Subject: New nesting router for our dealer range

We build woodworking machines and sell them through dealers to furniture and kitchen workshops. We need a CNC nesting router that takes a whole board, drills and grooves it, and cuts it into parts. We plan 200 a year. Dealers install and service them with ordinary tools.

The vacuum table is to be 3120 x 2120 mm, and the cutter must reach all of it. It carries an 18 mm spoilboard and boards up to 40 mm thick, 290 kg together. Smaller boards must hold without covering the rest of the table. The operator must be able to square a board without measuring. Parts and dust must leave the table without anyone reaching across it. The board should lie no higher than 1 m and load from the long side.

We want at least 8 kW and 20,000 rpm at the cutter, ten tools changed automatically, and rapid moves of 80 m/min. Our customers own ISO30 holders. Their shelf holes lie at 32 mm pitch, and several should be drilled at once. Edges and holes should be within 0.2 mm.

The machine, with everything that moves, must stay within 6 x 4 m of floor, not counting a separate control cabinet and operator's console. It must stay under 2.6 m high and 4500 kg. The supply is 380 V three-phase, with 20 kW for the machine without vacuum pumps, and air at 6 bar. A flexible 180 mm extraction hose hangs from the ceiling; the pump's hose is 60 mm. Expect fine wood dust and two shifts. ISO 13854 applies to crushing gaps and IEC 60204-1 to the electrics.

We have a general metalworking shop with machining, sheet work, fabrication and painting, and regular suppliers for castings, mouldings, extrusions, rubber and electrics. Our mills take work up to about 1 m long.

**Design reasoning**

**What loads the machine**

- Board and spoilboard: 290 kg, or 2850 N over the table.
- Cutting: a 9 kW spindle gives 6.4 N m. On a 12 mm cutter that is 6.4 / 0.006 = 1070 N, the most the cutter can push back at rated torque.
- Moving masses, estimated and still to be weighed: 900 kg along the bed (X), 200 kg across it (Y), 100 kg vertically (Z).

**Moving the tool or the board**

| Choice | Alternative | Why it loses |
|---|---|---|
| Gantry moves over a fixed table | Table moves under a fixed gantry | A 3120 table that travels its own length sweeps 6240 mm; the limit is 6000 |
| Rack and pinion on X | Ball screw | A 40 mm screw with a 35 mm root, 3.9 m long, whirls near 440 rpm; 80 m/min needs 2000 rpm even at 40 mm lead |
| Ten-spindle drill block | Drilling with the router spindle | A row of six holes takes six strokes instead of one |
| Seats cast in epoxy | Milled seats | The X seats are 4360 long and the mills take 1 m |

The X rails lie on the bed's side faces, 655 above the floor, so no rail stands between the operator and the table. The 4 m width lets the X drives hang outside the bed, where a dealer can reach them.

X travels 3700. At one end the outermost drill must reach the table's edge; at the other the pusher's lip must pass the table's end, which it does by 55.

**A straight bed without a long mill**

Bed and beam are welded from hollow section and stress-relieved. Flat bars under the rails and racks are then tapped in line. A 3 mm layer of steel-filled epoxy is cast on them against a ground master, with a shoulder that aligns the rail. An outside portal mill could also do it; casting saves that trip. The stress relief still needs a furnace that takes the 4.4 m bed; the shop lists none, so a supplier has to be found.

The beam is 180 x 280 x 10 on supports 2480 apart. The 200 kg head sags it by FL³/48EI = 2000 x 2480³ / (48 x 210,000 x 9.0e7) = 0.03 mm. Cast-iron uprights carry it, bedded in epoxy at the head so that the beam sets level and square.

**Force at each axis**

| Axis | Drive | Needed | Available |
|---|---|---|---|
| X | Two 8.3 N m servos, 5:1 gearboxes, 31.83 mm pinion radius | 1070 N | 2 x 1250 N |
| Y | One of the same | 1070 N | 1250 N |
| Z | Servo with brake, 10 mm lead screw | 1070 N | 4690 N |

At 2500 rpm the pinions give 100 m/min, but the 1.3 kW servos reach their rated power at 1500 rpm, or 60 m/min. The stops below assume that they still give their peak torque at full speed. Peak force is 3510 N a drive, so X brakes at 7030 / 900 = 7.8 m/s² and stops in about 180 mm with the head at mid-beam. With the head at one end, one drive must stop about 560 kg: 3510 / 560 = 6.3 m/s², which takes 220 mm from 100 m/min and 140 mm from 80. The sensors trip 215 mm before the buffers, so the controller holds X to 80 m/min near its ends. Y stops in about 80 mm and trips at 105. Low-strength threadlocker secures each sensor in its thread, since one that worked loose would no longer slow its axis before the buffers; a dealer can still unscrew it.

An air cylinder balances the slide: 0.6 MPa on a 50 mm bore less a 20 mm rod gives 990 N against 981 N. If air fails, the Z brake must hold 981 x 0.010 / 2π = 1.6 N m.

**Holding, locating and clearing boards**

Six phenolic plates form six vacuum zones, each with a hand valve, so unused zones are shut. Ribs of 60 x 110 x 6 section stand 510 apart; the board load stresses them by only 0.4 MPa.

Four rails rise along the long edges, and the board is pushed against them. They leave its place lengthwise free, so two stops of 80 x 40 x 6 angle rise at the table's left end, one near each long edge, where a narrow board meets one too. Lowered, each rests on the pad that carries its cylinder. If air fails, a check valve in each cylinder's lower port holds raised rails and stops up, so that none sinks onto a finger; a dealer vents it by hand. Rails and stops drop before the gantry moves. Afterwards a pusher under the beam drops 80 mm and sweeps the parts over the table's end. It sucks up dust as it goes, with the carriage parked over its riser at mid-beam; a slotted duct at the table's end draws off more.

**Tools under the beam**

Twelve clips at 110 pitch ride on the gantry and slide 250 mm forward to the spindle, so a change needs no run to the bed's end. Eleven tools are parked and one is in the spindle. Standard cutters project 36 mm, 4 short of the thickest board, so one parked tool has a long cutter of 42: 40 for the board, 1 into the spoilboard and 1 to spare under the collet nut. Parked cutters clear a 40 mm board by 16 mm, the long one by 10. The drill block lifts by 160 mm to clear the rack, and a spring-applied lock holds it up when air fails.

**Dust, cables and air**

The 180 mm port splits to the pusher, the router hood and the drill hood, with a damper in each leg. The two 125 mm branches together have 95% of the port's area. Guide blocks have wipers, a lip covers the X rails, the spindle has seal air, and a central lubricator feeds the ball nut, the pinions and four of the twelve blocks of X, Y and Z. The other eight, among them both on the lower Y rail, still need oil lines.

Two energy chains carry the cables, with power and signals in separate lanes. Three emergency stops brake the drives on their ramps and dump the air at once. Drive torque is removed after 3 s.

**Materials and processes at 200 a year**

| Pieces | Material | Process and what it asks |
|---|---|---|
| Bed, beam, table lattice | S235 hollow section | Sawn, jig-drilled, welded; closed tubes vented |
| Uprights, 400 a year | Grey iron | Sand-cast, parted at the web; 1.5° draft, 4 mm stock on foot and head |
| Carriage, slide, shelf | 6061 plate | Milled; all under 1 m |
| Bearing housing, nut bracket | C45 | Milled and bored; dowel holes to 0.02 |
| Skins and covers | DC01, 2 mm | Laser and brake; screw slots beyond 500 mm from the middle take up length scatter |
| Table plates | Phenolic laminate | Routed |
| Guard panes | Polycarbonate, 6 mm | Routed; sleeves take the screw force |
| Extraction ducts | DC01, 1 mm | Rolled and seam-welded; reducer spun |

Guides, racks, gearboxes, servos, spindle, drill block, cylinders and valves are catalogue units, which dealers can replace.

**Building and servicing it**

The bed is welded, stress-relieved, tapped, painted, levelled and bedded. Then come rails, table plates and skins, saddles and uprights, and the beam. Carriage, ball screw, slide and spindle follow. The drill block slides onto its rails from above, so the Z motor goes on after it. Extraction, guard and wiring are last. Slotted motor plates set each pinion's mesh, also after a change in the field.

**Check against the brief**

| Target | Verdict |
|---|---|
| Table 3120 x 2120, full reach | Met; the outer 45 mm at the left end and 85 mm at the near edge lie past the slow-down sensors and run at only 6 m/min |
| 290 kg, 40 mm boards | Met; cutting through 40 mm takes the long cutter, which projects 42 mm |
| Small boards held | Unused zones can be shut; the hold through the spoilboard is to be tested |
| Board squared | Met, by the rails across the table and by the two stops lengthwise |
| Parts and dust cleared | Missed for short parts, which come to rest on the duct at the table's end; an outfeed belt must start at the table's edge, over a lower duct, and carry them off. Its drive, its height under the pusher's lip and the duct's section have still to be worked out. The rest is to be tested |
| Board at 1 m or lower, loaded from the long side | Height met, 883 mm; the gantry overlaps the table at both ends of X, so a full-length board goes in about 160 mm to the left, over the lowered board stops, and is then slid along; only then may they rise. Will the buyer take that, or pay for a bed and X travel longer by as much? |
| 8 kW, 20,000 rpm | Met, 9 kW and 24,000 rpm |
| Ten ISO30 tools | Met, twelve |
| Several holes at 32 mm pitch | Met, ten spindles; the last two of the cross row stop 26 and 58 mm short of the table's far edge |
| 80 m/min | To be tested; X and Y are geared for 100 m/min, with X held to 80 near its ends, but 80 already takes 2000 rpm from servos rated at 1500. Z is geared for 30 |
| 0.2 mm | To be tested |
| 6 x 4 m floor | Met, 5.1 x 3.5 m swept; the outfeed belt may reach 0.9 m further, or 0.7 m if the bed is lengthened |
| 2.6 m high | Met, 2.36 m |
| 4500 kg | About 3700 kg estimated; to be weighed |
| 380 V, 20 kW | Motors and 24 V supply total 16.4 kW, leaving 3.6 kW for losses and the outfeed belt; to be measured |
| ISO 13854 | Met at the cabinet, which stands 1340 mm from the head's path; at 690 its door, open at 90°, would reach about 140 mm into that path, but here it stays about 505 clear, against 500; other gaps to be assessed |
| IEC 60204-1 | To be tested |
| Hoses of 180 and 60 mm | Both fit, but the end duct needs a further 100 mm extraction hose; can the buyer's customers provide one? |
| Air at 6 bar | To be tested; the cylinder forces are reckoned at 6 bar. Under 5 bar a pressure switch stops the machine; at 5 the balance gives 825 N and the Z servo bears the other 156 N |
| Dealers' ordinary tools | Not shown yet; most screws take hexagon keys and the ball screw's locknuts a hook spanner, but a dealer has to try levelling the bed and changing a drive |
| Fine dust, two shifts | To be tested |

Weak spots I accept or leave open:

- Nothing senses a person in the gantry's path. A fence or mats must be tied into the stop circuit before sale. Which of them, and how far out they must reach for the gantry to stop in time, has still to be worked out.
- The standard cutter ends 1 mm above the table plates, so the long one skims them. It can reach 5 mm into them, and in normal work only the controller's depth limit keeps it out.
- Rapid moves take 2500 rpm on X and Y and 3000 on Z, above the servos' rated 1500; the motor supplier must confirm these speeds and the peak torque there.

The model still lacks the fence or mats, the outfeed belt with its lower duct and the oil lines to eight guide blocks, and it has the bed at its present length.

design.py (build123d, millimetres) builds the pieces and their assembly, and ends with product, the parts list, where each made piece names the folder of its shop programs. Its other words: bodies: what moves as one, the first standing still; joins: how the copies of a body hold; joints: a tree, each at 0 in the pose drawn; stops: copies that meet at the end of a range; couples: gears, screws, belts and cables; cables: drawn only; order: each copy with the way it comes from, and how far; show: about six seconds of the product at work; carries: the load of its use; yearly: how many are made in a year; spec: the ratings, loads, sizes and flows of such a product; drives: what moves each axis; tools: tool points with their payload; tolerances: datums, sizes and fits that matter, by piece. Part 1 of 7:

FILE: design.py
"""Moving-gantry nesting router with a vacuum table of 3120 x 2120."""

import math
from contextlib import contextmanager
from functools import cache
from itertools import pairwise

from build123d import *


X, Y, Z = Vector(1, 0, 0), Vector(0, 1, 0), Vector(0, 0, 1)
CUT = Mode.SUBTRACT


def row(pitch, count, middle=0):
    """Evenly spaced places about a middle."""
    return [middle + (k - (count - 1) / 2) * pitch for k in range(count)]


def pair(half, middle=0):
    return [middle - half, middle + half]


def grid(xs, ys, zs):
    """Every point that these coordinates give; each is a number or a list."""
    xs, ys, zs = (v if isinstance(v, (list, tuple)) else [v] for v in (xs, ys, zs))
    return [Vector(x, y, z) for x in xs for y in ys for z in zs]


def sin(angle):
    return math.sin(math.radians(angle))


def cos(angle):
    return math.cos(math.radians(angle))


# ---- Standard sizes
PITCH = {3: 0.5, 4: 0.7, 5: 0.8, 6: 1, 8: 1.25, 10: 1.5, 12: 1.75, 16: 2}
CLEAR = {3: 3.4, 4: 4.5, 5: 5.5, 6: 6.6, 8: 9, 10: 11, 12: 13.5, 16: 17.5}
CAP_HEAD = {3: (5.5, 2.5), 4: (7, 3), 5: (8.5, 4), 6: (10, 5), 8: (13, 6), 10: (16, 8), 12: (18, 10)}  # ISO 4762: head, key
BUTTON_HEAD = {4: (7.6, 2.2, 2.5), 5: (9.5, 2.75, 3), 6: (10.5, 3.3, 4), 8: (14, 4.4, 5)}  # ISO 7380: head, height, key
COUNTERBORE = {6: 11, 8: 15}
G1_D, G1_PITCH = 33.25, 2.309  # ISO 228 G1 pipe thread
DOWEL_D, DOWEL_L, DATUM_L, DATUM_OUT = 10, 30, 20, 5  # a datum pin stands beside a master rail, under the blocks
DOWEL_SLOT_W, DOWEL_SLOT_L = DOWEL_D + 0.03, 12  # the second dowel of a pair slides in a slot that points at the first
DOWEL_POSITION = 0.02  # of the short pairs that keep the ball screw in line, and so have no slot
SCREW_TRAVEL, ROUND_WITHIN = 1, 500  # further than this from the middle of a long sheet, a screw has a slot under its head
CLINCH = {5: (6.4, 8.7, 2), 6: (8.7, 11, 4)}  # clinch nuts: hole, body, height
RIVET_NUT = {6: (9, 14), 8: (11, 16)}  # hole, length
LOCK_WASHER = {5: (5.3, 10, 0.6), 6: (6.4, 11, 0.7), 8: (8.4, 15, 0.8)}  # DIN 6798 A: bore, outside, thickness
CLINCH_D, WASHER_6_T, SEAL_T = CLINCH[5][0], 1.6, 1
GROMMET_D, GROMMET_WALL, GROMMET_LIP, RING_T = 30, 1.5, 4, 1.5
# The cut edges of all laser-cut metal blanks are brushed to R0.3 before folding, welding and coating; they are drawn square
SHEET, LIGHT_WALL, LONG_BEND_R = 2, 3, 3
LEAD_IN = 0.5
# Profile guides to ISO 12090: rail width, height, bolt pitch, screw, counterbore and its depth; block width, length, height, half its screw square
GUIDE = {30: (28, 26, 80, 8, 14, 12, 60, 98, 45, 20), 25: (23, 22, 60, 6, 11, 9, 48, 84, 40, 17.5)}
# Guided air cylinders: width, depth, length, height of the rods, guide rods' place and size, screw holes' place, screw, plate, stroke
GUIDED = {"stop": (72, 66, 90, 52, 9, 8, 28, 6, 10, 40), "lift": (120, 54, 200, 27, 43, 20, 18, 8, 12, 160),
          "push": (120, 54, 140, 27, 43, 20, 18, 8, 12, 80), "rack": (112, 48, 290, 24, 40, 16, 18, 8, 12, 250)}
GUIDED_END, GUIDED_GAP, GUIDED_TOOL = 30, 3, 20
AIR_BORE, AIR_BAR, VALVE_WAYS = {"stop": (25, 12), "lift": (40, 16), "push": (40, 16), "rack": (32, 16), "drill": (63, 20)}, 6, row(14, 8)  # bore and rod; stations of a valve bank

# ---- Bed
BED_END, FRAME_Y = 2150, 1080
SIDE_W, SIDE_H, SIDE_WALL, SIDE_L = 200, 220, 10, 4392
SIDE_TOP, RAIL_MID = 725, -80
SIDE_LOW, SIDE_Y, SIDE_Z = SIDE_TOP - SIDE_H, FRAME_Y - SIDE_W / 2, SIDE_TOP - SIDE_H / 2
LEG_W, LEG_D, LEG_WALL, LEG_PITCH = 140, 180, 8, 1364
LEG_X, LEG_Y = row(LEG_PITCH, 4), FRAME_Y - LEG_D / 2
FRAME_END = LEG_X[-1] + LEG_W / 2
FOOT_W, FOOT_D, FOOT_T, FOOT_OUT = 160, 280, 20, 90
LEVEL_D, LEVEL_PITCH, LEVEL_PAD, LEVEL_H = 24, 3, 80, 10  # a levelling screw on a pad in each foot's hole
SILL_W, SILL_H, SILL_WALL, SILL_Z = 100, 80, 6, 155
CROSS_W, CROSS_H, CROSS_WALL = 120, 200, 8
CAP_T, DECK_T = 6, 3
# Bed, beam and saddles are stress-relieved at 600 C as weldments, and straightened to 2 mm. Bed and beam are too long for the mill: the face and the shoulder
# of each seat are moulded on in steel-filled epoxy, against a ground master that a laser sets straight and parallel to 0.03 mm
X_BAR_T, Y_BAR_T, BEDDING_T, SHOULDER_H = 15, 12, 3, 3
SEAT_T = Y_BAR_T + BEDDING_T
X_SEAT_W, X_SEAT_Z, X_RAIL_L = 100, 642, 4360
SEAT_Y = FRAME_Y + X_BAR_T + BEDDING_T
X_RAIL_Z, X_RACK_Z, X_RACK_L = 655, 606, 3940
RACK_W, RACK_H, RACK_PITCH, RACK_SINK = 22, 24, 125, 7
X_RAIL_HOLES, X_RACK_HOLES = row(GUIDE[30][2], 55), row(RACK_PITCH, 32)
RACK_PIN_D, RACK_PINS = 6, [x for metre in row(1000, 3) for x in pair(30, metre)] + pair(X_RACK_L / 2 - 12)
STOP_L, STOP_W, X_STOP_H, Y_STOP_H = 50, 60, 90, 46
X_STOP_AT, X_STOP_Z, STOP_HOLES = 2170, 558, (pair(14), pair(18))
BUFFER_D, BUFFER_L, BUFFER_IN = 30, 15, 16
FLAG_W, FLAG_H, X_FLAG_L, Y_FLAG_L, FLAG_PAST, SENSOR_GAP = 30, 8, 230, 120, 15, 2  # a flag ends this far past its sensor at the buffer
SKIN_LOW, SKIN_TOP, SKIN_SEAM, SKIN_SCREW_Z, BATTEN_T, BATTEN_W = 110, 504, -620, 141, 20, 40
SKIN_Y = FRAME_Y + BATTEN_T + SHEET
LEDGE_T, LEDGE_H = 15, 20
SHORT_SKIN, LONG_SKIN = (-BED_END, SKIN_SEAM - 1), (SKIN_SEAM + 1, FRAME_END - 2)
SHORT_SCREWS, LONG_SCREWS = row(715, 3), [*pair(1316), *pair(240)]
END_TOP, END_STEP_Y, END_SCREW_Y, END_SCREW_Z = 730, 1085, 1047, (150, 480, 690)
END_BATTEN_T = BED_END - SHEET - FRAME_END
END_SCREWS = [p for p in grid(0, row(END_SCREW_Y, 3), END_SCREW_Z) if p.Y or p.Z != END_SCREW_Z[1]]
KNOCKOUT_W, KNOCKOUT_H, KNOCKOUT_R, KNOCKOUT_Z = 410, 150, 50, 282
HOSE_PORT_Y, HOSE_PORT_Z = pair(100), 370
LIP_IN, LIP_OUT, LIP_DROP, LIP_SCREW_Y, LIP_SCREWS = 1032, 1128, 14, 1045, row(700, 4)
LIP_L = SIDE_L / 2

# ---- Table
TABLE_X, TABLE_TOP = 35, 865
PLATE_L, PLATE_W, PLATE_T, PLATE_GAP = 1040, 1060, 30, 1
TABLE_L, BASE_TOP, BASE_Y = 3 * PLATE_L, TABLE_TOP - PLATE_T, 1030
BASE_W, BASE_H, BASE_WALL, RIB_W, RIB_PITCH = 100, BASE_TOP - SIDE_TOP, 6, 60, 510  # inner lattice
GROOVE_W, GROOVE_DEPTH, GROOVE_PITCH, GROOVES = 8, 5.5, 80, 13
GROOVE_SPAN = GROOVE_PITCH * (GROOVES - 1)
PLATE_SCREW_X, PLATE_SCREW_Y, PLATE_SINK, PORT_X = [*pair(440), *pair(120)], (-440, 505), 12, 160
FENCE_W, FENCE_WALL, FENCE_L, FENCE_AT, FENCE_SPAN = 40, 3, 1540, 771, 620
FENCE_FACE_HOLES = grid([*pair(720), *pair(260)], -FENCE_W / 2, FENCE_W / 2) + grid([*pair(225), *pair(175)], -FENCE_W / 2, 8)
AIR_HOLE_OFF, AIR_HOLE_Z = 100, -15
DUCT_W, DUCT_H, DUCT_FOOT, DUCT_SLOTS, DUCT_PIPE_D = 145, 127, 25, row(80, 25), 100
DUCT_X, DUCT_SCREWS = TABLE_X + TABLE_L / 2 + 2, [*pair(250), *pair(780)]
PROBE_AT, PROBE_HOLES, PROBE_LEAD = Vector(-1620, -780, SIDE_TOP + DECK_T), pair(35), -60
PROBE_H = TABLE_TOP + 15 - PROBE_AT.Z  # 14 above the lowest point of the standard cutter and 20 above the long one's, 10 under the curtain
# Board stops at the table's left end: rolled angle on a guided cylinder, whose pad is welded to the table side
BOARD_STOP_L, BOARD_STOP_W, BOARD_STOP_T, BOARD_STOP_GAP, STOP_PAD_W, STOP_PAD_T, STOP_LEAD_Y = 80, 60, 6, 2, 94, 12, 840
BOARD_STOP_HOLES = grid(STOP_PAD_T + GUIDED["stop"][3] - BOARD_STOP_GAP, pair(GUIDED_TOOL), BOARD_STOP_T)
STOP_LEADS = grid(TABLE_X - TABLE_L / 2 - STOP_PAD_T - 25, pair(STOP_LEAD_Y), SIDE_TOP + DECK_T)
AIR_UNIT_AT, AIR_UNIT_HOLES, BED_STOP_AT = Vector(-600, 380, SHEET), pair(45), Vector(700, 640, SHEET)  # on the back cover
BED_VALVES_AT, BEAM_VALVES_AT = Vector(-1750, 0, SIDE_TOP), Vector(0, 400, 45)
VALVE_X, VALVE_Z, VALVE_NECK, VALVE_STEM, VALVE_BORE = row(170, 6, -1475), 340, 55, 130, 26
MANIFOLD_W, MANIFOLD_WALL, PUMP_PIPE_D, PUMP_PIPE_X = 100, 10, 60, -880
LEVER_L, LEVER_W, LEVER_T, LEVER_SQUARE, GRIP_L = 135, 20, 6, 8, 85

# ---- Rack drives: servo flange 130, planetary gearbox 5:1, helical pinion of module 2 with 30 teeth
PINION_R, PINION_BORE, GEAR_RATIO, SHAFT_OUT = 31.83, 32, 5, 84
KEY_W, KEY_H, KEY_L = 10, 8, 22  # DIN 6885
GEARBOX_D, GEARBOX_L, GEARBOX_PILOT, GEARBOX_HOLES = 115, 105, 80, pair(35.4)
SERVO_W, SERVO_PILOT, SERVO_SHAFT, SERVO_SHAFT_L, SERVO_FLANGE, SERVO_HOLES = 130, 110, 22, 55, 12, pair(51.3)
SERVO_L, BRAKE_SERVO_L, ENCODER_L = 130, 170, 25
MOTOR_PLATE_L, MOTOR_PLATE_W, MOTOR_PLATE_T, MOTOR_PLATE_HOLES, MOTOR_SINK = 230, 136, 15, (pair(95), pair(45)), 9
PINION_WINDOW, WASHER_D, WASHER_T = 72, 40, 3

# ---- Gantry
GANTRY_X, X_BLOCK_AT = -1310, 215
SADDLE_L, SADDLE_LOW, SADDLE_TOP, SADDLE_T = 560, 490, 740, 24
SADDLE_Y = SEAT_Y + GUIDE[30][8]
X_PINION_Z = X_RACK_Z - RACK_W / 2 - PINION_R
X_SENSOR_AT, CHAIN_PLATE_T = (-200, 545), 8
PINION_GUARD_W, PINION_GUARD_Z, PINION_GUARD_D, GUARD_FLANGE_HOLES, OIL_HOLE = 90, (-42, 25), 52, pair(60), (10, 30)
LEDGER_W, LEDGER_T, GUSSET_T, GUSSET_AT = 220, 20, 12, 140
UPRIGHT_Z = SADDLE_TOP + LEDGER_T
BEAM_X, BEAM_Z, BEAM_W, BEAM_H, BEAM_WALL, BEAM_L = -1427, 1255, 180, 280, 10, 2820
BEAM_LOW, BEAM_TOP, BEAM_FACE, BEAM_BACK = BEAM_Z - BEAM_H / 2, BEAM_Z + BEAM_H / 2, BEAM_X + BEAM_W / 2, BEAM_X - BEAM_W / 2
PAD_T, PAD_W = 20, 170
UPRIGHT_Y, UPRIGHT_W, UPRIGHT_H = 1240, 150, BEAM_LOW - PAD_T - BEDDING_T - UPRIGHT_Z
UPRIGHT_HEEL, UPRIGHT_TOE, UPRIGHT_KNEE, UPRIGHT_SLAB, UPRIGHT_WALL, UPRIGHT_WEB, CAST_DRAFT, CAST_STOCK = 113, 297, 240, 30, 18, 16, 1.5, 4
FOOT_BOLTS, HEAD_BOLTS = ((-45, 150), pair(45)), ((-50, 15), pair(45))
FOOT_DOWELS, HEAD_DOWELS = [(0, 45), (190, -45)], [(48, 45), (-18, -45)]
Y_RAIL_L, Y_RAIL_AT, Y_SEAT_W, Y_RAIL_HOLES = 2800, 100, 40, row(GUIDE[25][2], 47)
Y_RACK_X, Y_RACK_L, Y_RACK_HOLES, RACK_SEAT_W = -1373, 2790, row(RACK_PITCH, 23), 30
CAP_SLOTS, LOOP_W, LOOP_H, LOOP_AT = (pair(25), pair(75)), 50, 130, (-890, 200)
Y_STOP_AT = 1345
ARM_W, ARM_WALL, ARM_L, ARM_HOLES, ARM_Z, ARM_Y = 60, 4, 227, (110, 190), 1170, 800
Y_TRAY_IN, Y_TRAY_OUT, Y_TRAY_WALL, Y_TRAY_ENDS, Y_TRAY_SLANT = 83, 218, 290, (-1475, 1050), 75
X_TRAY_IN, X_TRAY_L, X_TRAY_ARM_Z, TRAY_LIP = 30, 2788, 75, 60
X_CHAIN_W, Y_CHAIN_W, CHAIN_AXIS, CHAIN_EAR = 170, 110, 19, 40
X_CHAIN_FIXED, X_CHAIN_MOVING, X_CHAIN_Y = -270, -1500, 1210
Y_CHAIN_FIXED, Y_CHAIN_MOVING, Y_CHAIN_X = 0, -200, -1666
PUSHER_W, PUSHER_H, PUSHER_L, PUSHER_T, PUSHER_TOP, PUSHER_SCREWS = 200, 70, 2100, 3, 1048, row(400, 6)
PUSHER_LIP_T, PUSHER_LIP_UP = 5, 18
PUSHER_X, PUSH_CYLINDER_Y = -1535, 500  # under the beam, so that its lip passes the table's end by 55 and stands over the end duct
MOUNT_T, MOUNT_W = 12, 120
COLLAR_L, RISER_LOW, RISER_TOP, SUCTION_D, SUCTION_L = 200, 1150, 1560, 170, 135
RISER_X = BEAM_BACK - ARM_L - COLLAR_L / 2
TRUNK_W, TRUNK_H, TRUNK_ENDS = 250, 57, (RISER_X - PUSHER_X - COLLAR_L / 2, PUSHER_W / 2 - 2 * PUSHER_T)  # leads from the pusher back to the riser
FORKS, FORK_T, FORK_HOLES, RACK_CYLINDER_Y = row(110, 12), 8, (-70, pair(20)), 740
CARRIER_W, CARRIER_H, CARRIER_T, CARRIER_L, CARRIER_X, CARRIER_Z = 60, 90, 8, 1600, -1425, 1012
TAPER_D, TAPER_L, HOLDER_L, CUTTER_D, CUTTER_OUT, LONG_CUTTER_OUT = 31.75, 48.4, 60, 12, 36, 42  # ISO30, ER32
FLANGE_D, FLANGE_ENDS, HOLDER_GROOVE, HOLDER_GROOVE_D, HOLDER_GROOVE_W = 50, (3.2, 19.1), 11.1, 44.3, 3.75  # ISO 7388-1 size 30: flange and 60 degree groove, from the gauge line
FORK_GAUGE = CARRIER_Z + CARRIER_T + FORK_T / 2 + HOLDER_GROOVE

# ---- Guard; its datum is the top of the blue rim at the near seam
GUARD = Vector(-550, -1280, 1220)
RIM_T, RIM_H, RIM_TOP_W, RIM_BAR_H, RIM_BAR_T = 2.5, 145, 50, 100, 5
RIM_W, RIM_KINK, RIM_SLOPE, LEAN, CORNER_R, RIM_LEFT_W, RIM_NOSE_W = 1040, 295, 340, 21, 40, 45, 35
SLOPE = Plane((0, -RIM_KINK, 0), x_dir=X, z_dir=(0, -sin(LEAN), cos(LEAN)))
COVER_RIGHT, COVER_LEFT, COVER_INSET, COVER_HIGH, COVER_DEEP, COVER_TOP = 35, 935, 11, 110, 655, -110
COVER_EDGE, COVER_KNEE, COVER_CUT = -17, -515, -85
COVER_BAR_W, COVER_BAR_T, COVER_BAR_Y, COVER_SCREW_X = 80, 10, 1340, (-1440, -1250, -1070)
RIM_SPACERS, SPACER_D = [(-440, -190), (-140, -128)], 20
STAY_ANGLE = (50, 32, 4)
POST_W, POST_D, POST_WALL, POST_LOW, POST_SCREW_Z, STAY_Z = 80, 40, 3, 600, (-40, -120), -170
POST_X, POST_Y = GUARD.X - RIM_T - POST_D / 2, -GUARD.Y - POST_W / 2
GUARD_ARM_H, GUARD_ARM_WALL, GUARD_ARM_X, GUARD_ARM_SCREWS = 60, 5, -1120, (-1100, -1050)
ARM_PAD_L, ARM_PAD_W, ARM_PAD_T = 90, 30, 12
PANE_T, PANE_LOW, PANE_TOP, PANE_HIGH, PANE_FRONT, PANE_SCREWS, PANE_SCREW_Z = 6, -52, 200, 420, -578, row(370, 4), -30
END_PANE_LOW, CUBE, CUBE_Z = -107, 20, (-85, 405)
PANE_HOLE, PANE_SLEEVE_D, PANE_FLANGE_D, PANE_FLANGE_T = 9, 8, 14, 1
LUG_L, LUG_H, LUG_T, LUG_HOLE = 50, 40, 5, 24
CURTAIN_L, CURTAIN_T, CURTAIN_LOW, CURTAIN_TOP, CURTAIN_SLITS, CURTAIN_SCREWS, CURTAIN_SCREW_Z = 2390, 3, -330, -60, row(77, 30), row(380, 7), -80
CURTAIN_BAR_HOLE = 6.2  # wide for M5, so that all screws of the long row go in

# ---- Head; across and up are measured from the Z screw's line at the height of the beam's middle
HEAD_Y = -60
CARRIAGE_X = BEAM_FACE + SEAT_T + GUIDE[25][8]
CARRIAGE_T, CARRIAGE_ACROSS, CARRIAGE_UP = 25, (-230, 150), (-135, 405)
CARRIAGE_FACE, CARRIAGE_TOP = CARRIAGE_X + CARRIAGE_T, BEAM_Z + CARRIAGE_UP[1]
Y_BLOCK_AT, STRIKER_AT, STRIKER_L, STRIKER_W, STRIKER_T, STRIKER_HOLES = (-185, 65), -65, 260, 40, 30, pair(100)
Y_SENSOR_AT, Z_SENSOR_AT, SENSOR_L = (-215, 50), (30, 180), 65
Z_RAIL_AT, Z_RAIL_L, Z_RAIL_UP, Z_RAIL_HOLES, Z_BLOCK_UP = 110, 540, 135, row(GUIDE[25][2], 9), (40, 225)
Z_DATUM_UP, Z_STRIKER_AT, Z_STRIKER_L, Z_STRIKER_H, Z_STRIKER_HOLES = (-105, 315), (-170, 160), 80, 60, row(25, 3)
SHELF_T, SHELF_L, SHELF_SCREWS = 20, 443, (-200, -60, 60, 135)
SHELF_TOP = BEAM_TOP + SEAT_T + SHAFT_OUT - MOTOR_PLATE_T
SHELF_UP = SHELF_TOP - SHELF_T / 2 - BEAM_Z
Y_PINION = Vector(Y_RACK_X - RACK_W / 2 - PINION_R, -50, SHELF_TOP + MOTOR_PLATE_T)
BRACE_AT, BRACE_T, BRACE_L, BRACE_H, BRACE_UP, BRACE_BACK = pair(135), 15, 180, 170, (30, 140), (40, 150)
TOP_T, TOP_DEPTH, TOP_ACROSS, TOP_SCREWS, TOP_DOWELS = 20, 140, (-190, 105), [-135, *pair(85)], (68, -110)
SCREW_OUT, SCREW_D, SCREW_LEAD, SCREW_LOW, JOURNAL_D, SCREW_END_D, SCREW_TOP = 37, 25, 10, 1130, 20, 16, 1612
SCREW_X = CARRIAGE_FACE + SCREW_OUT
BEARING_D, BEARING_W = 47, 14  # 7204 angular-contact bearing
HOUSING_LOW, HOUSING_H, HOUSING_W, HOUSING_D, HOUSING_FLOOR, HOUSING_HOLES = 1500, 50, 110, 70, 8, (pair(42), (12, 38))
HOUSING_DOWELS, NUT_DOWELS = (pair(28), 25), (pair(28), 9)
LIP_SEAL_D, LIP_SEAL_W = 40, 7  # DIN 3760
BEARING_LOW = HOUSING_LOW + HOUSING_FLOOR
CAP_D, CAP_FLANGE, CAP_HOLES, SLEEVE_D, SLEEVE_L, LOCKNUT_H = 70, 6, pair(21), 28, 22, 10
CAP_SPIGOT_D, SLEEVE_BORE, HOSE_GUIDE_T = BEARING_D - 0.1, JOURNAL_D + 0.1, 4
COUPLING_D, COUPLING_L, COUPLING_LOW = 55, 68, 1584
NUT_D, NUT_L, NUT_FLANGE, NUT_LOW, NUT_HOLES = 40, 75, 10, 1270, [(25.5 * cos(a), 25.5 * sin(a)) for a in (0, 45, 135, 180, 225, 315)]  # DIN 69051
NUT_BRACKET_W, NUT_BRACKET_H, NUT_BRACKET_D, NUT_BRACKET_HOLES = 80, 50, 70, (pair(28), (24, 40))
RISER_T, RISER_W, RISER_L = 35, 50, 265
SLIDE_X = CARRIAGE_FACE + GUIDE[25][8] + RISER_T
SLIDE_T, SLIDE_ACROSS, SLIDE_UP = 20, (-230, 255), (-90, 265)
SLIDE_FACE = SLIDE_X + SLIDE_T
ADAPTER_T, ADAPTER_W, ADAPTER_UP, ADAPTER_HOLES, SPINDLE_HOLES = 15, 190, (-7, 185), (pair(83), (10, 165)), (pair(40), (15, 145))
ADAPTER_DOWELS, SPINDLE_DOWELS = (pair(83), 87), (0, (40, 120))
SPINDLE_W, SPINDLE_L, SPINDLE_ACROSS, SPINDLE_NOSE, GAUGE_OUT, COWL_L = 143, 454.5, 30, 1090, 8, 110
SPINDLE_AT = Vector(SLIDE_FACE + ADAPTER_T + SPINDLE_W / 2, HEAD_Y + SPINDLE_ACROSS, SPINDLE_NOSE)
HOOD_LIFT_AT, LIFT_UP = 195, 63
LIFT_LOW = BEAM_Z + LIFT_UP - GUIDED_GAP - GUIDED["lift"][8]
BALANCE_W, BALANCE_LOW, BALANCE_L, BALANCE_LUGS, BALANCE_ROD, BALANCE_FOOT = 64, 1400, 310, (20, 240), 20, 1262
ANGLE_W, ANGLE_T, ANGLE_HOLES = 60, 10, (24, 47)
# The outrigger runs forward beside the hood. At the far end of Y it stays 1340 from the cabinet and 505 from its open door, where ISO 13854 asks 500
OUTRIGGER_W, OUTRIGGER_H, OUTRIGGER_L, OUTRIGGER_PLATE_T = 80, 40, 530, 8
OUTRIGGER_AT, OUTRIGGER_HOLES = Vector(CARRIAGE_X + 5, 270, 1225), (-80, 20, 175)
LUBRICATOR_AT, REGULATOR_AT, UNIT_HOLES, REGULATOR_HOLES = 440, 290, pair(65), pair(35)
VALVE_BANK_AT, LOW_SENSOR_AT = (-8, 305), (48, -105)  # ahead of the carriage's back, and up
DRILL_RAIL_AT, DRILL_RAIL_HOLES, DRILL_BLOCK_UP, DRILL_DATUM_UP = (-204, -110), row(GUIDE[25][2], 6), (112, 222), (-70, 245)
DRILL_PLATE_X, DRILL_PLATE_T, DRILL_PLATE_UP, DRILL_LIFT = SLIDE_FACE + GUIDE[25][8], 20, (-15, 264), 160
DRILL_FOOT_T, DRILL_FOOT_W, DRILL_FOOT_H, DRILL_FOOT_HOLES = 35, 56, 30, pair(18)
DRILL_CYLINDER_W, DRILL_CYLINDER_L, DRILL_CYLINDER_CAP = 75, 245, 25
DRILL_CYLINDER_AT = Vector(DRILL_PLATE_X - DRILL_FOOT_T / 2, HEAD_Y + SLIDE_ACROSS[0] - DRILL_CYLINDER_W / 2, 1275)
DRILL_AT, DRILL_PITCH, DRILL_STROKE, DRILL_CASE_H, DRILL_MOTOR_L = Vector(DRILL_PLATE_X + DRILL_PLATE_T + 25, -170, 1235), 32, 55, 180, 150
DRILL_THREADS, DRILL_DOWELS = grid(-25, (-90, -35), (25, 70)) + grid(-25, -47, 160), grid(-25, -62, 25) + grid(-25, -47, 132)  # in the block's back
QUILLS = [(k * DRILL_PITCH, 0) for k in range(6)] + [(5 * DRILL_PITCH, -k * DRILL_PITCH) for k in range(1, 5)]
DRILL_MOTOR_AT, DRILL_HOOD_HOLES, DRILL_BRUSH_HOLES = (32, -48), grid((-15, 120), -90, 0) + grid(90, -32, 0), grid((40, 150), -244, 0) + grid(-32, (-130, 0), 0) + grid(196, (-180, -30), 0)
DRILL_HOOD_X, DRILL_HOOD_Y, DRILL_PIPE_AT, HOOD_T = (-38, 202), (-250, 27), (55, -175), 3
HOOD_X, HOOD_Y, HOOD_H, HOOD_PIPE_AT, HOOD_RETURN, BRUSH_H = (-79, 160), (-100, 250), 75, (85, 175), 104, 75  # from the spindle's axis
HOOD_BRUSH_SCREWS, HOOD_BRUSH_Z, HOOD_BAND_L = (-60, 210), -67, 20
APRON_W, APRON_H, APRON_HOLES = 176, 78, (-12, pair(60))  # it passes between the tapers in the rack
BOX_AT, BOX_W, BOX_D, BOX_H, BOX_RETURN, BOX_FLOOR_T = Vector(-1490, -68, 1503), 435, 170, 285, 22, 3
BOX_WINDOW, BOX_WINDOW_AT, BOX_SLOT, BOX_SLOT_AT = (130, 38), (-BOX_D / 2, BOX_W / 2 - 29), (90, 64), (150, 225)
BOX_FEET, BOX_LID_SCREWS, BOX_GASKET_T = ((-30, -140), (-190, 110)), (30, 255), 2
BOX_PLUG_D, BOX_PLUGS, BOX_SIDE_POSTS = 12, grid((-150, -97), -BOX_W / 2, 179), grid((-146, -120), -BOX_W / 2, (122, 220))
BOX_STAY_W, BOX_STAY_Y, BOX_STAY_KNEE, BOX_STAY_REACH, BOX_STAY_UP = 30, -140, 196, 160, (212, 244)
BOARD_L, BOARD_W, BOARD_T, BOARD_HOLES, BOARD_AT, STANDOFF_D, STANDOFF_L = 100, 70, 1.6, (pair(44), pair(29)), (-20, 200), 4.2, 10
BOARD_PLUGS, BOARD_FEED = grid(row(16, 4), 22, 0), Vector(0, -22, 0)
DOCK_Z, DOCK_T, DOCK_POSTS = 1565, 6, grid(-1695, pair(70, HEAD_Y), 0)

# ---- Extraction manifold: two forks of rolled sheet, each symmetric about its stem
FORK_AT, MAIN_D, BRANCH_D, DUCT_T = Vector(-1522, HEAD_Y, 2208), 180, 125, 1
FORK_TILT, MAIN_SPREAD, BRANCH_SPREAD = 15, 45, 38
PORT_L, LONG_LEG_L, SHORT_LEG_L, CONE_L, BRANCH_STEM_L, BRANCH_LEG_L, CONE_R = 130, 215, 110, 90, 120, 125, 2.5
MAIN_DAMPER_L, BRANCH_DAMPER_L, CUFF, HOOD_CUFF, SPIGOT_L, HOSE_RIB = 80, 70, 40, (2, 24), 60, 20
STRUT_W, STRUT_AT, STRUT_X, STRUT_FOOT_T, STRUT_HOLES = 40, 175, -1312, 12, pair(45)
PORT_WAY = Vector(-sin(FORK_TILT), 0, cos(FORK_TILT))
LEFT_WAY, RIGHT_WAY = (-PORT_WAY.rotate(Axis.Y, a) for a in (MAIN_SPREAD, -MAIN_SPREAD))
BRANCH_AT = FORK_AT + RIGHT_WAY * (SHORT_LEG_L + CONE_L + BRANCH_STEM_L)
BRANCH_WAY = {side: RIGHT_WAY * cos(BRANCH_SPREAD) + Y * side * sin(BRANCH_SPREAD) for side in (-1, 1)}
STRUT_ROOT = FORK_AT + LEFT_WAY * STRUT_AT
STRUT_RUN = (STRUT_X - STRUT_ROOT.X) / RIGHT_WAY.X
STRUT_KNEE, STRUT_MITRE, STRUT_START = STRUT_ROOT + RIGHT_WAY * STRUT_RUN, (FORK_TILT + MAIN_SPREAD) / 2, MAIN_D / 2 + 6

# ---- Console; its datum lies on the floor under the middle of the column's face
CONSOLE_AT, CONSOLE_TURN = Vector(-440, -3285, 0), 5
RUNNER_WALL, MONITOR_ARM_T, DESK_ARM_H = 4, 6, 25
CASTOR_H, CASTOR_D, RUNNER_W, RUNNER_H, RUNNER_L, RUNNER_X, RUNNER_Y, CASTOR_SPAN = 75, 50, 100, 40, 490, 55, (-335, 10), 220
CONSOLE_LOW = CASTOR_H + RUNNER_H
COLUMN_W, COLUMN_D, COLUMN_TOP, BUTTON_D, BUTTON_Z, ESTOP_Z, PANEL_LOW = 80, 90, 1408, 22, row(71, 3, 1274), 1080, 1142
ACCESS_D, STOP_DEPTH = 40, 36  # behind each button a socket spanner and the lead's plug get in
PC_BOX_W, PC_BOX_D, PC_BOX_H, PC_LID_SCREWS = 315, 200, 545, (40, 505)
DESK_W, DESK_D, DESK_H, DESK_Y, DESK_TOP = 440, 290, 30, -130, 925
KEYBOARD_AT, MOUSE_AT = Vector(170, -120, DESK_TOP), Vector(170, 61, DESK_TOP)
SCREEN_W, SCREEN_H, SCREEN_ROOM = 304, 205, 1.5
MONITOR_W, MONITOR_H, MONITOR_D, MONITOR_Z, VESA = 350, 275, 36, 1297, pair(37.5)  # VESA 75

# ---- Cabinet; its datum lies on the floor under the middle of its back
CABINET_AT, CABINET_W, CABINET_D, CABINET_TOP, PLINTH_H, CABINET_FRAME, DOOR_GAP = Vector(992, 3440, 0), 905, 490, 1420, 100, 35, 5
DOOR_W, DOOR_H = CABINET_W - 2 * (CABINET_FRAME + DOOR_GAP), CABINET_TOP - PLINTH_H - 2 * (CABINET_FRAME + DOOR_GAP)
DOOR_Z, VENT_Z, VENT_D, VENT_PITCH, VENT_COUNT = (CABINET_TOP + PLINTH_H) / 2, 1247, 22, 42, 18
PLINTH_W, CAM_L, DOOR_STOP_T, CAM_BACK = 50, 65, 20, 22.2
LOCK_AT, HINGE_Z, HINGE_OUT, FAN_AT, FAN_D, FAN_HOLES = (-360, 852), (260, 1100), 6, (-245, 330), 180, pair(100)
PANEL_W, PANEL_H, PANEL_OUT, PANEL_HOLES, EARTH_AT = 780, 1160, 20, (pair(360), pair(550)), Vector(-300, -480, DECK_T)
SWITCH_AT, SWITCH_HOLES, TIE_BAR_W, TIE_BAR_T = Vector(-245, CABINET_W / 2, 1150), pair(24), 25, 6
CABINET_STOP_AT, DOOR_SEAL_D, MAT_W, MAT_H, MAT_T = Vector(-380, CABINET_W / 2, 1280), 12, 780, 116, 12
CABINET_WINDOW, CABINET_WINDOW_X, WINDOW_R = (80, 720), -290, 10
# Units on the mounting panel: width, height, depth, and where each copy sits
UNITS = {"Servo drive": (85, 190, 180, grid(row(120, 4, 130), 330, 0)), "Inverter": (180, 300, 200, grid(-240, 300, 0)),
         "Controller": (260, 170, 70, grid(170, 0, 0)), "Power supply": (70, 125, 115, grid(-80, 0, 0)), "Safety relay": (45, 100, 115, grid(-200, 0, 0)),
         "Contactor": (55, 90, 110, grid((-200, -135), -280, 0)), "Breaker": (75, 130, 80, grid(-60, -280, 0)), "Mains filter": (90, 200, 80, grid(110, -280, 0)),
         "Branch breakers": (110, 90, 75, grid(260, -280, 0)), "Motor starter": (45, 100, 110, grid(-300, -280, 0)), "Braking resistor": (60, 200, 40, grid(-320, -20, 0)),
         "Circuit protector": (45, 100, 115, grid(-5, 0, 0))}

# ---- Heights that follow from these
MANIFOLD_Z, BASE_Z, X_TRAY_Z = VALVE_Z + VALVE_NECK + MANIFOLD_W / 2, SIDE_TOP + BASE_H / 2, X_TRAY_ARM_Z + ARM_W / 2
BEARING_TOP = BEARING_LOW + 2 * BEARING_W
TOOL_CHANGE = {"y": FORKS[-1] - SPINDLE_AT.Y, "z": round(FORK_GAUGE - SPINDLE_NOSE + GAUGE_OUT, 1)}  # the spindle before the free fork

X_RANGE = (RAIL_MID - X_STOP_AT + STOP_L / 2 + BUFFER_L + SADDLE_L / 2 - GANTRY_X, RAIL_MID + X_STOP_AT - STOP_L / 2 - BUFFER_L - SADDLE_L / 2 - GANTRY_X)
Y_RANGE = tuple(side * (Y_STOP_AT - STOP_L / 2 - BUFFER_L - STRIKER_L / 2) - HEAD_Y - STRIKER_AT for side in (-1, 1))
Z_RANGE = (-120, 130)
Z_STOP_UP = [Z_STRIKER_AT[1] + travel + end * (Z_STRIKER_L / 2 + BUFFER_L + STOP_L / 2) for end, travel in zip((-1, 1), Z_RANGE)]
X_FLAG_X = [GANTRY_X + travel + end * (FLAG_PAST - X_SENSOR_AT[0] - X_FLAG_L / 2) for end, travel in zip((-1, 1), X_RANGE)]
Y_FLAG_Y = [HEAD_Y + Y_SENSOR_AT[0] + travel + end * (FLAG_PAST - Y_FLAG_L / 2) for end, travel in zip((-1, 1), Y_RANGE)]


# ======== Features, used inside a piece's builder

def on(origin, z_dir=Z, x_dir=None):
    """The place whose Z and X point these ways."""
    return Location(Plane(origin, x_dir=x_dir, z_dir=z_dir))


def block(xs, ys, zs, mode=Mode.ADD):
    """A box between these pairs of coordinates."""
    with Locations((min(xs), min(ys), min(zs))):
        Box(*(abs(a - b) for a, b in (xs, ys, zs)), align=Align.MIN, mode=mode)


def bosses(points, d, length, way=Z, mode=Mode.ADD):
    """Cylinders that start at the points and run that way."""
    with Locations(*[on(p, way) for p in points]):
        Cylinder(d / 2, length, align=(Align.CENTER, Align.CENTER, Align.MIN), mode=mode)


def holes(points, d, depth, face=Z):
    """Holes into the face that looks that way; at a thread's own size they are tapped."""
    bosses(points, d, depth, -face, CUT)


def tapped(points, m, depth, face=Z):
    """Blind threads, with the tap drill's run-out and point."""
    core, drilled = m - PITCH[m], depth + 3 * PITCH[m]
    holes(points, m, depth, face)
    holes(points, core, drilled, face)
    with Locations(*[on(Vector(p) - face * drilled, -face) for p in points]):
        Cone(core / 2, 0, 0.3 * core, align=(Align.CENTER, Align.CENTER, Align.MIN), mode=CUT)


def reamed(points, face=Z):
    """Blind holes for half a dowel, with the drill's run-out and point."""
    core, drilled = DOWEL_D - 0.2, DOWEL_L / 2 + 2
    holes(points, DOWEL_D, drilled - 0.5, face)
    holes(points, core, drilled, face)
    with Locations(*[on(Vector(p) - face * drilled, -face) for p in points]):
        Cone(core / 2, 0, 0.3 * core, align=(Align.CENTER, Align.CENTER, Align.MIN), mode=CUT)


def hole_and_slot(pins, t):
    """Through a plate on z = 0: the first dowel places it, and the second only keeps it from turning."""
    first, second = (Vector(p.X, p.Y, t) for p in pins)
    holes([first], DOWEL_D, t)
    with BuildSketch(Plane(second, x_dir=second - first, z_dir=Z)) as slot:
        SlotOverall(DOWEL_SLOT_L, DOWEL_SLOT_W)
    extrude(slot.sketch, -t, mode=CUT)


def screw_row(points, m, along, face=Z):
    """Clearance in a long sheet: round holes near its middle place it, and slots along it take up the length's scatter."""
    holes([p for p in points if abs(p.dot(along)) < ROUND_WITHIN], CLEAR[m], SHEET, face)
    with BuildSketch(*[Plane(p, x_dir=along, z_dir=face) for p in points if abs(p.dot(along)) >= ROUND_WITHIN]) as slots:
        SlotCenterToCenter(2 * SCREW_TRAVEL, CLEAR[m])
    extrude(slots.sketch, SHEET, dir=-face, mode=CUT)


def counterbored(points, m, depth, sink, face=Z):
    holes(points, CLEAR[m], depth, face)
    holes(points, COUNTERBORE[m], sink, face)


def seat(point, d, depth, face=Z):
    """A bore with a lead-in chamfer."""
    holes([point], d, depth, face)
    with Locations(on(point, -face)):
        Cone(d / 2 + LEAD_IN, d / 2, LEAD_IN, align=(Align.CENTER, Align.CENTER, Align.MIN), mode=CUT)


def outline(points, radius=0):
    with BuildSketch() as sketch:
        Polygon(*points, align=None)
        if radius:
            fillet(sketch.vertices(), radius)
    return sketch.sketch


def panel(xs, ys, radius=3):
    """A rectangle between these pairs of coordinates, with its corners eased."""
    return outline([(xs[0], ys[0]), (xs[1], ys[0]), (xs[1], ys[1]), (xs[0], ys[1])], radius)


def box_section(w, h, wall):
    """Cold-formed hollow section: the outside corner radius is twice the wall."""
    with BuildSketch() as sketch:
        RectangleRounded(w, h, 2 * wall)
        RectangleRounded(w - 2 * wall, h - 2 * wall, wall, mode=CUT)
    return sketch.sketch


def angle_section(w, h, wall):
    return outline([(0, 0), (w, 0), (w, wall), (wall, wall), (wall, h), (0, h)])


def folded(points, t, radius=None):
    """The section of bent sheet: one face runs through the points, and the metal lies to their left."""
    path, radius = [Vector(*p) for p in points], radius or t
    left = [Z.cross(b - a).normalized() for a, b in pairwise(path)]
    other = [p + m * t for p, m in zip(path, [left[0], *((a + b) / (1 + a.dot(b)) for a, b in pairwise(left)), left[-1]])]
    with BuildSketch() as sketch:
        Polygon(*path, *other[::-1], align=None)
        for k, (a, b) in enumerate(pairwise(left), 1):
            inner, outer = (other[k], path[k]) if a.cross(b).Z > 0 else (path[k], other[k])
            fillet(sketch.vertices().sort_by_distance(inner)[0], radius)
            fillet(sketch.vertices().sort_by_distance(outer)[0], radius + t)
    return sketch.sketch


def turned(points, mode=Mode.ADD):
    """A body of revolution about Z through these (radius, z)."""
    revolve(Plane.XZ * outline(points), Axis.Z, mode=mode)


def steps(*lengths, mode=Mode.ADD):
    """A stepped shaft or bore along Z, from (diameter, z0, z1)."""
    for d, z0, z1 in lengths:
        bosses([(0, 0, z0)], d, z1 - z0, mode=mode)


def hexagon(across, z0, z1, mode=Mode.ADD):
    extrude(Plane.XY.offset(z0) * outline([(across / 2 / cos(30) * cos(a), across / 2 / cos(30) * sin(a)) for a in range(0, 360, 60)]), z1 - z0, mode=mode)


def octagon(w, corner):
    a, b = w / 2, w / 2 - corner
    return outline([(a, -b), (a, b), (b, a), (-b, a), (-a, b), (-a, -b), (-b, -a), (b, -a)])


# ======== Shapes that several pieces share

def member(plane, w, h, wall, length):
    """A hollow section about its middle, vented for welding."""
    with BuildPart() as part:
        extrude(plane * box_section(w, h, wall), length / 2, both=True)
        holes([plane.y_dir * -h / 2], 7, wall, -plane.y_dir)
    return part.part


def pipe(d, wall, length):
    with BuildPart() as part:
        steps((d, 0, length))
        steps((d - 2 * wall, 0, length), mode=CUT)
    return part.part


def plug(w, h, wall, t):
    """The plate that closes a hollow section."""
    with BuildPart() as part:
        extrude(panel(pair(w / 2 - wall), pair(h / 2 - wall), wall), t)
    return part.part


@cache
def cap_screw(m, length):
    head, key = CAP_HEAD[m]
    with BuildPart() as part:
        turned([(0, -length), (m / 2 - 0.6, -length), (m / 2, 0.6 - length), (m / 2, 0), (head / 2, 0), (head / 2, 0.9 * m), (head / 2 - 0.09 * m, m), (0, m)])
        hexagon(key, 0.45 * m, m, CUT)
    return part.part


@cache
def button_screw(m, length):
    head, height, key = BUTTON_HEAD[m]
    with BuildPart() as part:
        with BuildSketch(Plane.XZ):
            with BuildLine():
                Polyline((0.35 * m + 0.2, height), (0, height), (0, -length), (m / 2 - 0.6, -length), (m / 2, 0.6 - length), (m / 2, 0), (head / 2, 0), (head / 2, 0.15 * height))
                RadiusArc((head / 2, 0.15 * height), (0.35 * m + 0.2, height), -0.55 * head)
            make_face()
        revolve()
        hexagon(key, 0.4 * height, height, CUT)
    return part.part


def clinch_nut(m):
    hole, body, height = CLINCH[m]
    with BuildPart() as part:
        steps((hole, -0.9, 0), (body, 0, height))
        steps((m, -0.9, height), mode=CUT)
    return part.part


def rivet_nut(m):
    with BuildPart() as part:
        steps((RIVET_NUT[m][0], -RIVET_NUT[m][1], 0))  # without its flush head and the bulge that setting raises
        steps((m, -RIVET_NUT[m][1], 0), mode=CUT)
    return part.part


def make_bonded_seal():
    with BuildPart() as part:
        steps((10, 0, SEAL_T))
        steps((6.7, 0, SEAL_T), mode=CUT)
    return part.part


def make_earth_stud():
    with BuildPart() as part:
        steps((13, 0, 2), (6, 2, 14))
        hexagon(10, 4, 9)
    return part.part


def make_washer():
    with BuildPart() as part:
        steps((12, 0, WASHER_6_T))
        steps((6.4, 0, WASHER_6_T), mode=CUT)
    return part.part


def lock_washer(m):
    bore, outside, t = LOCK_WASHER[m]
    with BuildPart() as part:
        steps((outside, 0, t))
        steps((bore, 0, t), mode=CUT)
        with PolarLocations(outside / 2, 12):
            Box(2, 0.8, 3 * t, mode=CUT)
    return part.part


def make_ring_terminal():
    with BuildPart() as part:
        extrude(panel((-7, 16), pair(7), 6), RING_T)
        bosses([(12, 0, 5.5)], 11, 20, X)
        holes([(0, 0, RING_T)], 6.4, RING_T)
    return part.part


def make_grommet():
    with BuildPart() as part:
        steps((GROMMET_D + 2 * GROMMET_LIP, 0, 2), (GROMMET_D, -DECK_T, 0), (GROMMET_D + GROMMET_LIP, -DECK_T - 2, -DECK_T))
        steps((GROMMET_D - 2 * GROMMET_WALL, -DECK_T - 2, 2), mode=CUT)
    return part.part


def make_cable_bush():
    with BuildPart() as part:
        steps((GROMMET_D + GROMMET_LIP, 0, 2), (GROMMET_D, -BASE_W, 0))
        steps((GROMMET_D - 4 * GROMMET_WALL, -BASE_W, 2), mode=CUT)
    return part.part


def window(size, at=(0, 0), wider=0):
    """An opening for cables."""
    return panel(*(pair(side / 2 + wider, mid) for side, mid in zip(size, at)), WINDOW_R + wider)


def entry_plate(name, size, t):
    """A rubber membrane that closes such an opening; each cable pierces it and is gripped."""
    plane = Plane(PLACES[name][0]).offset(-t / 2)
    with BuildPart() as part:
        extrude(window(size), -t)
        for z in (0, -t - GROMMET_WALL):
            extrude(Plane.XY.offset(z) * window(size, wider=GROMMET_LIP), GROMMET_WALL)
        for lead in CABLES:
            for a, b in pairwise(plane.to_local_coords(Vector(at)) for _, at, _ in lead["through"]):
                at = a + (b - a) * a.Z / (a.Z - b.Z) if a.Z * b.Z < 0 else None
                if at is not None and abs(at.X) < size[0] / 2 and abs(at.Y) < size[1] / 2:
                    holes([at + Z * GROMMET_WALL], lead["d"], t + 2 * GROMMET_WALL)
    return part.part


def hole_plug(d, wall):
    """A closed grommet; its inner lip springs out behind the wall."""
    with BuildPart() as part:
        steps((d + 4, 0, 1.5), (d, -wall, 0), (d + 2, -wall - 2, -wall))
        steps((d - 2 * GROMMET_WALL, -wall - 2, 0), mode=CUT)
    return part.part


def dowel(length):
    with BuildPart() as part:
        steps((DOWEL_D, 0, length))
        chamfer(part.edges().filter_by(GeomType.CIRCLE), 1)
    return part.part


def seat_bar(length, width, t, rows):
    """A welded bar under a rail or rack; each row of threads is (screw, places along, place across)."""
    with BuildPart() as part:
        block(pair(length / 2), pair(width / 2), (0, t))
        for m, places, across in rows:
            holes(grid(places, across, t), m, t)
    return part.part


def bedding(length, width, shoulder, rows):
    """The true face on such a bar, with the shoulder that rail or rack is pushed against."""
    with BuildPart() as part:
        block(pair(length / 2), pair(width / 2), (0, BEDDING_T))
        block(pair(length / 2), shoulder, (BEDDING_T, BEDDING_T + SHOULDER_H))
        for m, places, across in rows:
            holes(grid(places, across, BEDDING_T), CLEAR[m], BEDDING_T)
    return part.part


# ======== Bed: a weldment of hollow sections

def make_side_beam():
    with BuildPart() as part:
        extrude(Plane.YZ * box_section(SIDE_W, SIDE_H, SIDE_WALL), SIDE_L / 2, both=True)
        for end in (-1, 1):
            holes(grid([end * LIP_L / 2 + x for x in LIP_SCREWS], SIDE_Y - LIP_SCREW_Y, SIDE_H / 2), 5, SIDE_WALL)
            holes([p + Vector(end * X_STOP_AT, 0, X_STOP_Z - SIDE_Z) for p in grid(STOP_HOLES[0], -SIDE_W / 2, STOP_HOLES[1])], 8, SIDE_WALL, -Y)
        holes([(0, 0, -SIDE_H / 2)], 6, SIDE_WALL, -Z)  # earth point
    return part.part


def make_side_cap():
    return plug(SIDE_W, SIDE_H, SIDE_WALL, CAP_T)


def make_leg():
    return member(Plane.XY, LEG_W, LEG_D, LEG_WALL, SIDE_LOW - FOOT_T - LEVEL_H)


def make_foot():
    with BuildPart() as part:
        extrude(panel(pair(FOOT_W / 2), (-FOOT_OUT, FOOT_D - FOOT_OUT), 10), FOOT_T)
        holes([(0, -FOOT_OUT / 2, FOOT_T)], LEVEL_D, FOOT_T)
    return part.part


def make_levelling_mount():
    """Its screw turns in the pad, by a key from above"""
    top = LEVEL_H + FOOT_T
    with BuildPart() as part:
        turned([(0, 0), (LEVEL_PAD / 2, 0), (LEVEL_PAD / 2, 3), (LEVEL_D, 6), (LEVEL_D / 2, 6), (LEVEL_D / 2, top), (0, top)])
        hexagon(12, top - 10, top, CUT)
    return part.part


def make_sill():
    return member(Plane.YZ, SILL_W, SILL_H, SILL_WALL, LEG_PITCH - LEG_W)


def make_cross_sill():
    return member(Plane.XZ, SILL_W, SILL_H, SILL_WALL, 2 * (FRAME_Y - LEG_D))


def make_cross_beam():
    return member(Plane.XZ, CROSS_W, CROSS_H, CROSS_WALL, 2 * (FRAME_Y - SIDE_W))


X_SEAT_ROWS = [(8, X_RAIL_HOLES, X_RAIL_Z - X_SEAT_Z), (6, X_RACK_HOLES, X_RACK_Z - X_SEAT_Z)]


def make_x_seat():
    return seat_bar(X_RAIL_L, X_SEAT_W, X_BAR_T, X_SEAT_ROWS)


def make_x_bedding():
    """One rib is the datum of the rail above it and of the rack below."""
    return bedding(X_RAIL_L, X_SEAT_W, (X_RACK_Z + RACK_W / 2 - X_SEAT_Z, X_RAIL_Z - GUIDE[30][0] / 2 - X_SEAT_Z), X_SEAT_ROWS)


def flag(length):
    with BuildPart() as part:
        block(pair(length / 2), pair(FLAG_W / 2), (0, FLAG_H))
    return part.part


def make_home_flag():
    return flag(X_FLAG_L)


def make_y_flag():
    return flag(Y_FLAG_L)


def middle(ends):
    return sum(ends) / 2


SKIN_SCREWS = [middle(SHORT_SKIN) + x for x in SHORT_SCREWS] + [middle(LONG_SKIN) + x for x in LONG_SCREWS]

def make_skin_batten():
    with BuildPart() as part:
        block(pair(FRAME_END), pair(BATTEN_T / 2), pair(BATTEN_W / 2))
        holes(grid(SKIN_SCREWS, -BATTEN_T / 2, 0), 6, BATTEN_T, -Y)
    return part.part


def make_skin_ledge():
    with BuildPart() as part:
        block(pair(FRAME_END), pair(LEDGE_T / 2), (-LEDGE_H, 0))
    return part.part


def make_end_batten():
    with BuildPart() as part:
        block((0, END_BATTEN_T), pair(FRAME_Y - 5), pair(BATTEN_W / 2))
        tapped(grid(END_BATTEN_T, row(END_SCREW_Y, 3), 0), 6, 14, X)
    return part.part


def make_right_deck():
    start = TABLE_X + TABLE_L / 2
    with BuildPart() as part:
        extrude(panel((0, BED_END - SHEET - LONG_BEND_R - start), pair(BASE_Y)), DECK_T)
        holes(grid(DUCT_X - start + DUCT_W + DUCT_FOOT / 2 + 2, DUCT_SCREWS, DECK_T), CLINCH_D, DECK_T)
        holes([(DUCT_X - start + DUCT_W / 2, 0, DECK_T)], DUCT_PIPE_D - 4, DECK_T)
    return part.part


def make_left_deck():
    start = TABLE_X - TABLE_L / 2
    with BuildPart() as part:
        extrude(panel((SHEET - BED_END - start, 0), pair(BASE_Y)), DECK_T)
        holes(grid(PROBE_AT.X - start, [PROBE_AT.Y + y for y in PROBE_HOLES], DECK_T), CLINCH_D, DECK_T)
        holes([(PROBE_AT.X + PROBE_LEAD - start, PROBE_AT.Y, DECK_T)], GROMMET_D, DECK_T)
        holes(grid(BED_VALVES_AT.X - start, UNIT_HOLES, DECK_T), CLINCH[6][0], DECK_T)
        holes([p - (start, 0, SIDE_TOP) for p in STOP_LEADS], GROMMET_D, DECK_T)
    return part.part


def make_deck_spigot():
    return pipe(DUCT_PIPE_D, SHEET, SPIGOT_L)


TABLE_SCREW_X = [x + dx for x in row(PLATE_L, 3) for dx in PLATE_SCREW_X]
FENCE_CYLINDERS = [x for mid in pair(FENCE_AT) for x in pair(FENCE_SPAN, mid)]
AIR_HOLES = grid([x + AIR_HOLE_OFF for x in FENCE_CYLINDERS], -BASE_W / 2, AIR_HOLE_Z)
FENCE_MOUTH = BASE_TOP - GUIDED_GAP - GUIDED["stop"][8]


def guided_holes(kind, z=0):
    """A guided cylinder's four mounting holes; its rods leave toward +X at the origin."""
    return grid((-GUIDED_END, GUIDED_END - GUIDED[kind][2]), pair(GUIDED[kind][6]), z)


def make_table_side():
    with BuildPart() as part:
        extrude(Plane.YZ * box_section(BASE_W, BASE_H, BASE_WALL), TABLE_L / 2, both=True)
        holes(grid(TABLE_SCREW_X, BASE_Y - BASE_W / 2 - PLATE_W / 2 + PLATE_SCREW_Y[0], BASE_H / 2), 6, BASE_WALL)
        holes([(x + p.Y, -BASE_W / 2, FENCE_MOUTH + p.X - BASE_TOP + BASE_H / 2) for x in FENCE_CYLINDERS for p in guided_holes("stop")], 6, BASE_WALL, -Y)
        holes(AIR_HOLES, GROMMET_D, BASE_W, -Y)
    return part.part


def make_table_spine():
    with BuildPart() as part:
        extrude(Plane.YZ * box_section(BASE_W, BASE_H, BASE_WALL), TABLE_L / 2, both=True)
        holes(grid(TABLE_SCREW_X, pair(PLATE_W / 2 - PLATE_SCREW_Y[1]), BASE_H / 2), 6, BASE_WALL)
    return part.part


def make_table_cap():
    return plug(BASE_W, BASE_H, BASE_WALL, DECK_T)


def make_stop_pad():
    """Carries a board stop's cylinder on the end of a table side; the lowered stop rests on its top edge."""
    with BuildPart() as part:
        extrude(panel((-STOP_PAD_W / 2, BASE_H / 2), pair(STOP_PAD_W / 2), 5), STOP_PAD_T)
        holes([p + X * (FENCE_MOUTH - BASE_Z) for p in guided_holes("stop", STOP_PAD_T)], 6, STOP_PAD_T)
    return part.part


def make_table_rib():
    return member(Plane.XZ, RIB_W, BASE_H, BASE_WALL, BASE_Y - 1.5 * BASE_W)


def make_grid_plate():
    """One vacuum zone: grooves spread the vacuum from the port, and the outermost holds the gasket. The machine's own spindle skims it true to the guides."""
    with BuildPart() as part:
        block(pair((PLATE_L - PLATE_GAP) / 2), pair((PLATE_W - PLATE_GAP) / 2), (0, PLATE_T))
        counterbored(grid(PLATE_SCREW_X, PLATE_SCREW_Y, PLATE_T), 6, PLATE_T, PLATE_SINK)
        holes([(PORT_X, 0, PLATE_T)], G1_D, PLATE_T)
        with BuildSketch(Plane.XY.offset(PLATE_T)):
            RectangleRounded(GROOVE_SPAN + GROOVE_W, GROOVE_SPAN + GROOVE_W, GROOVE_W / 2)
            with GridLocations(GROOVE_PITCH, GROOVE_PITCH, GROOVES - 1, GROOVES - 1):
                Rectangle(GROOVE_PITCH - GROOVE_W, GROOVE_PITCH - GROOVE_W, mode=CUT)
        extrude(amount=-GROOVE_DEPTH, mode=CUT)
    return part.part


def make_gasket():
    """A square cord, which the spoilboard squeezes by 31% into its groove."""
    with BuildPart() as part:
        with BuildSketch():
            RectangleRounded(GROOVE_SPAN + GROOVE_W, GROOVE_SPAN + GROOVE_W, GROOVE_W / 2)
            Rectangle(GROOVE_SPAN - GROOVE_W, GROOVE_SPAN - GROOVE_W, mode=CUT)
        extrude(amount=GROOVE_W)
    return part.part


def make_hose_tail():
    with BuildPart() as part:
        steps((G1_D, 0, 20), (32, -50, -10))
        hexagon(41, -10, 0)
        steps((VALVE_BORE, -50, 20), mode=CUT)
    return part.part


def make_vacuum_manifold():
    with BuildPart() as part:
        extrude(Plane.YZ * box_section(MANIFOLD_W, MANIFOLD_W, MANIFOLD_WALL), (LEG_PITCH - LEG_W) / 2, both=True)
        holes(grid([x + LEG_PITCH for x in VALVE_X], 0, -MANIFOLD_W / 2), G1_D, MANIFOLD_WALL, -Z)
        holes([(PUMP_PIPE_X + LEG_PITCH, MANIFOLD_W / 2, 0)], PUMP_PIPE_D - 10, MANIFOLD_WALL, Y)
    return part.part


def make_pump_spigot():
    return pipe(PUMP_PIPE_D, LIGHT_WALL, SPIGOT_L)


def make_valve_body():
    with BuildPart() as part:
        steps((62, -32, 32), (G1_D, VALVE_NECK, VALVE_NECK + 10), (40, -95, -32))
        hexagon(46, 32, VALVE_NECK)
        bosses([(0, 0, 0)], 28, 50, -Y)
        bosses([(0, 0, -75)], 32, 70, Y)
        Sphere(24.1, mode=CUT)
        steps((VALVE_BORE, -90, VALVE_NECK + 10), mode=CUT)
        holes([(0, 70, -75)], VALVE_BORE - 2, 70, Y)
        holes([(0, -50, 0)], 14.1, 50, -Y)
    return part.part


def make_valve_ball():
    with BuildPart() as part:
        Sphere(24)
        bosses([(0, 0, 0)], 14, VALVE_STEM, -Y)
        block(pair(LEVER_SQUARE / 2), (-VALVE_STEM, 0.2 - VALVE_STEM - LEVER_T), pair(LEVER_SQUARE / 2))
        steps((VALVE_BORE, -30, 30), mode=CUT)
        holes([(0, -VALVE_STEM - LEVER_T, 0)], 5, 12, -Y)
    return part.part


def make_valve_lever():
    with BuildPart() as part:
        with BuildSketch():
            Circle(15)
            add(panel(pair(LEVER_W / 2), (-LEVER_L, 0)))
            Rectangle(LEVER_SQUARE + 0.3, LEVER_SQUARE + 0.3, mode=CUT)
        extrude(amount=LEVER_T)
    return part.part
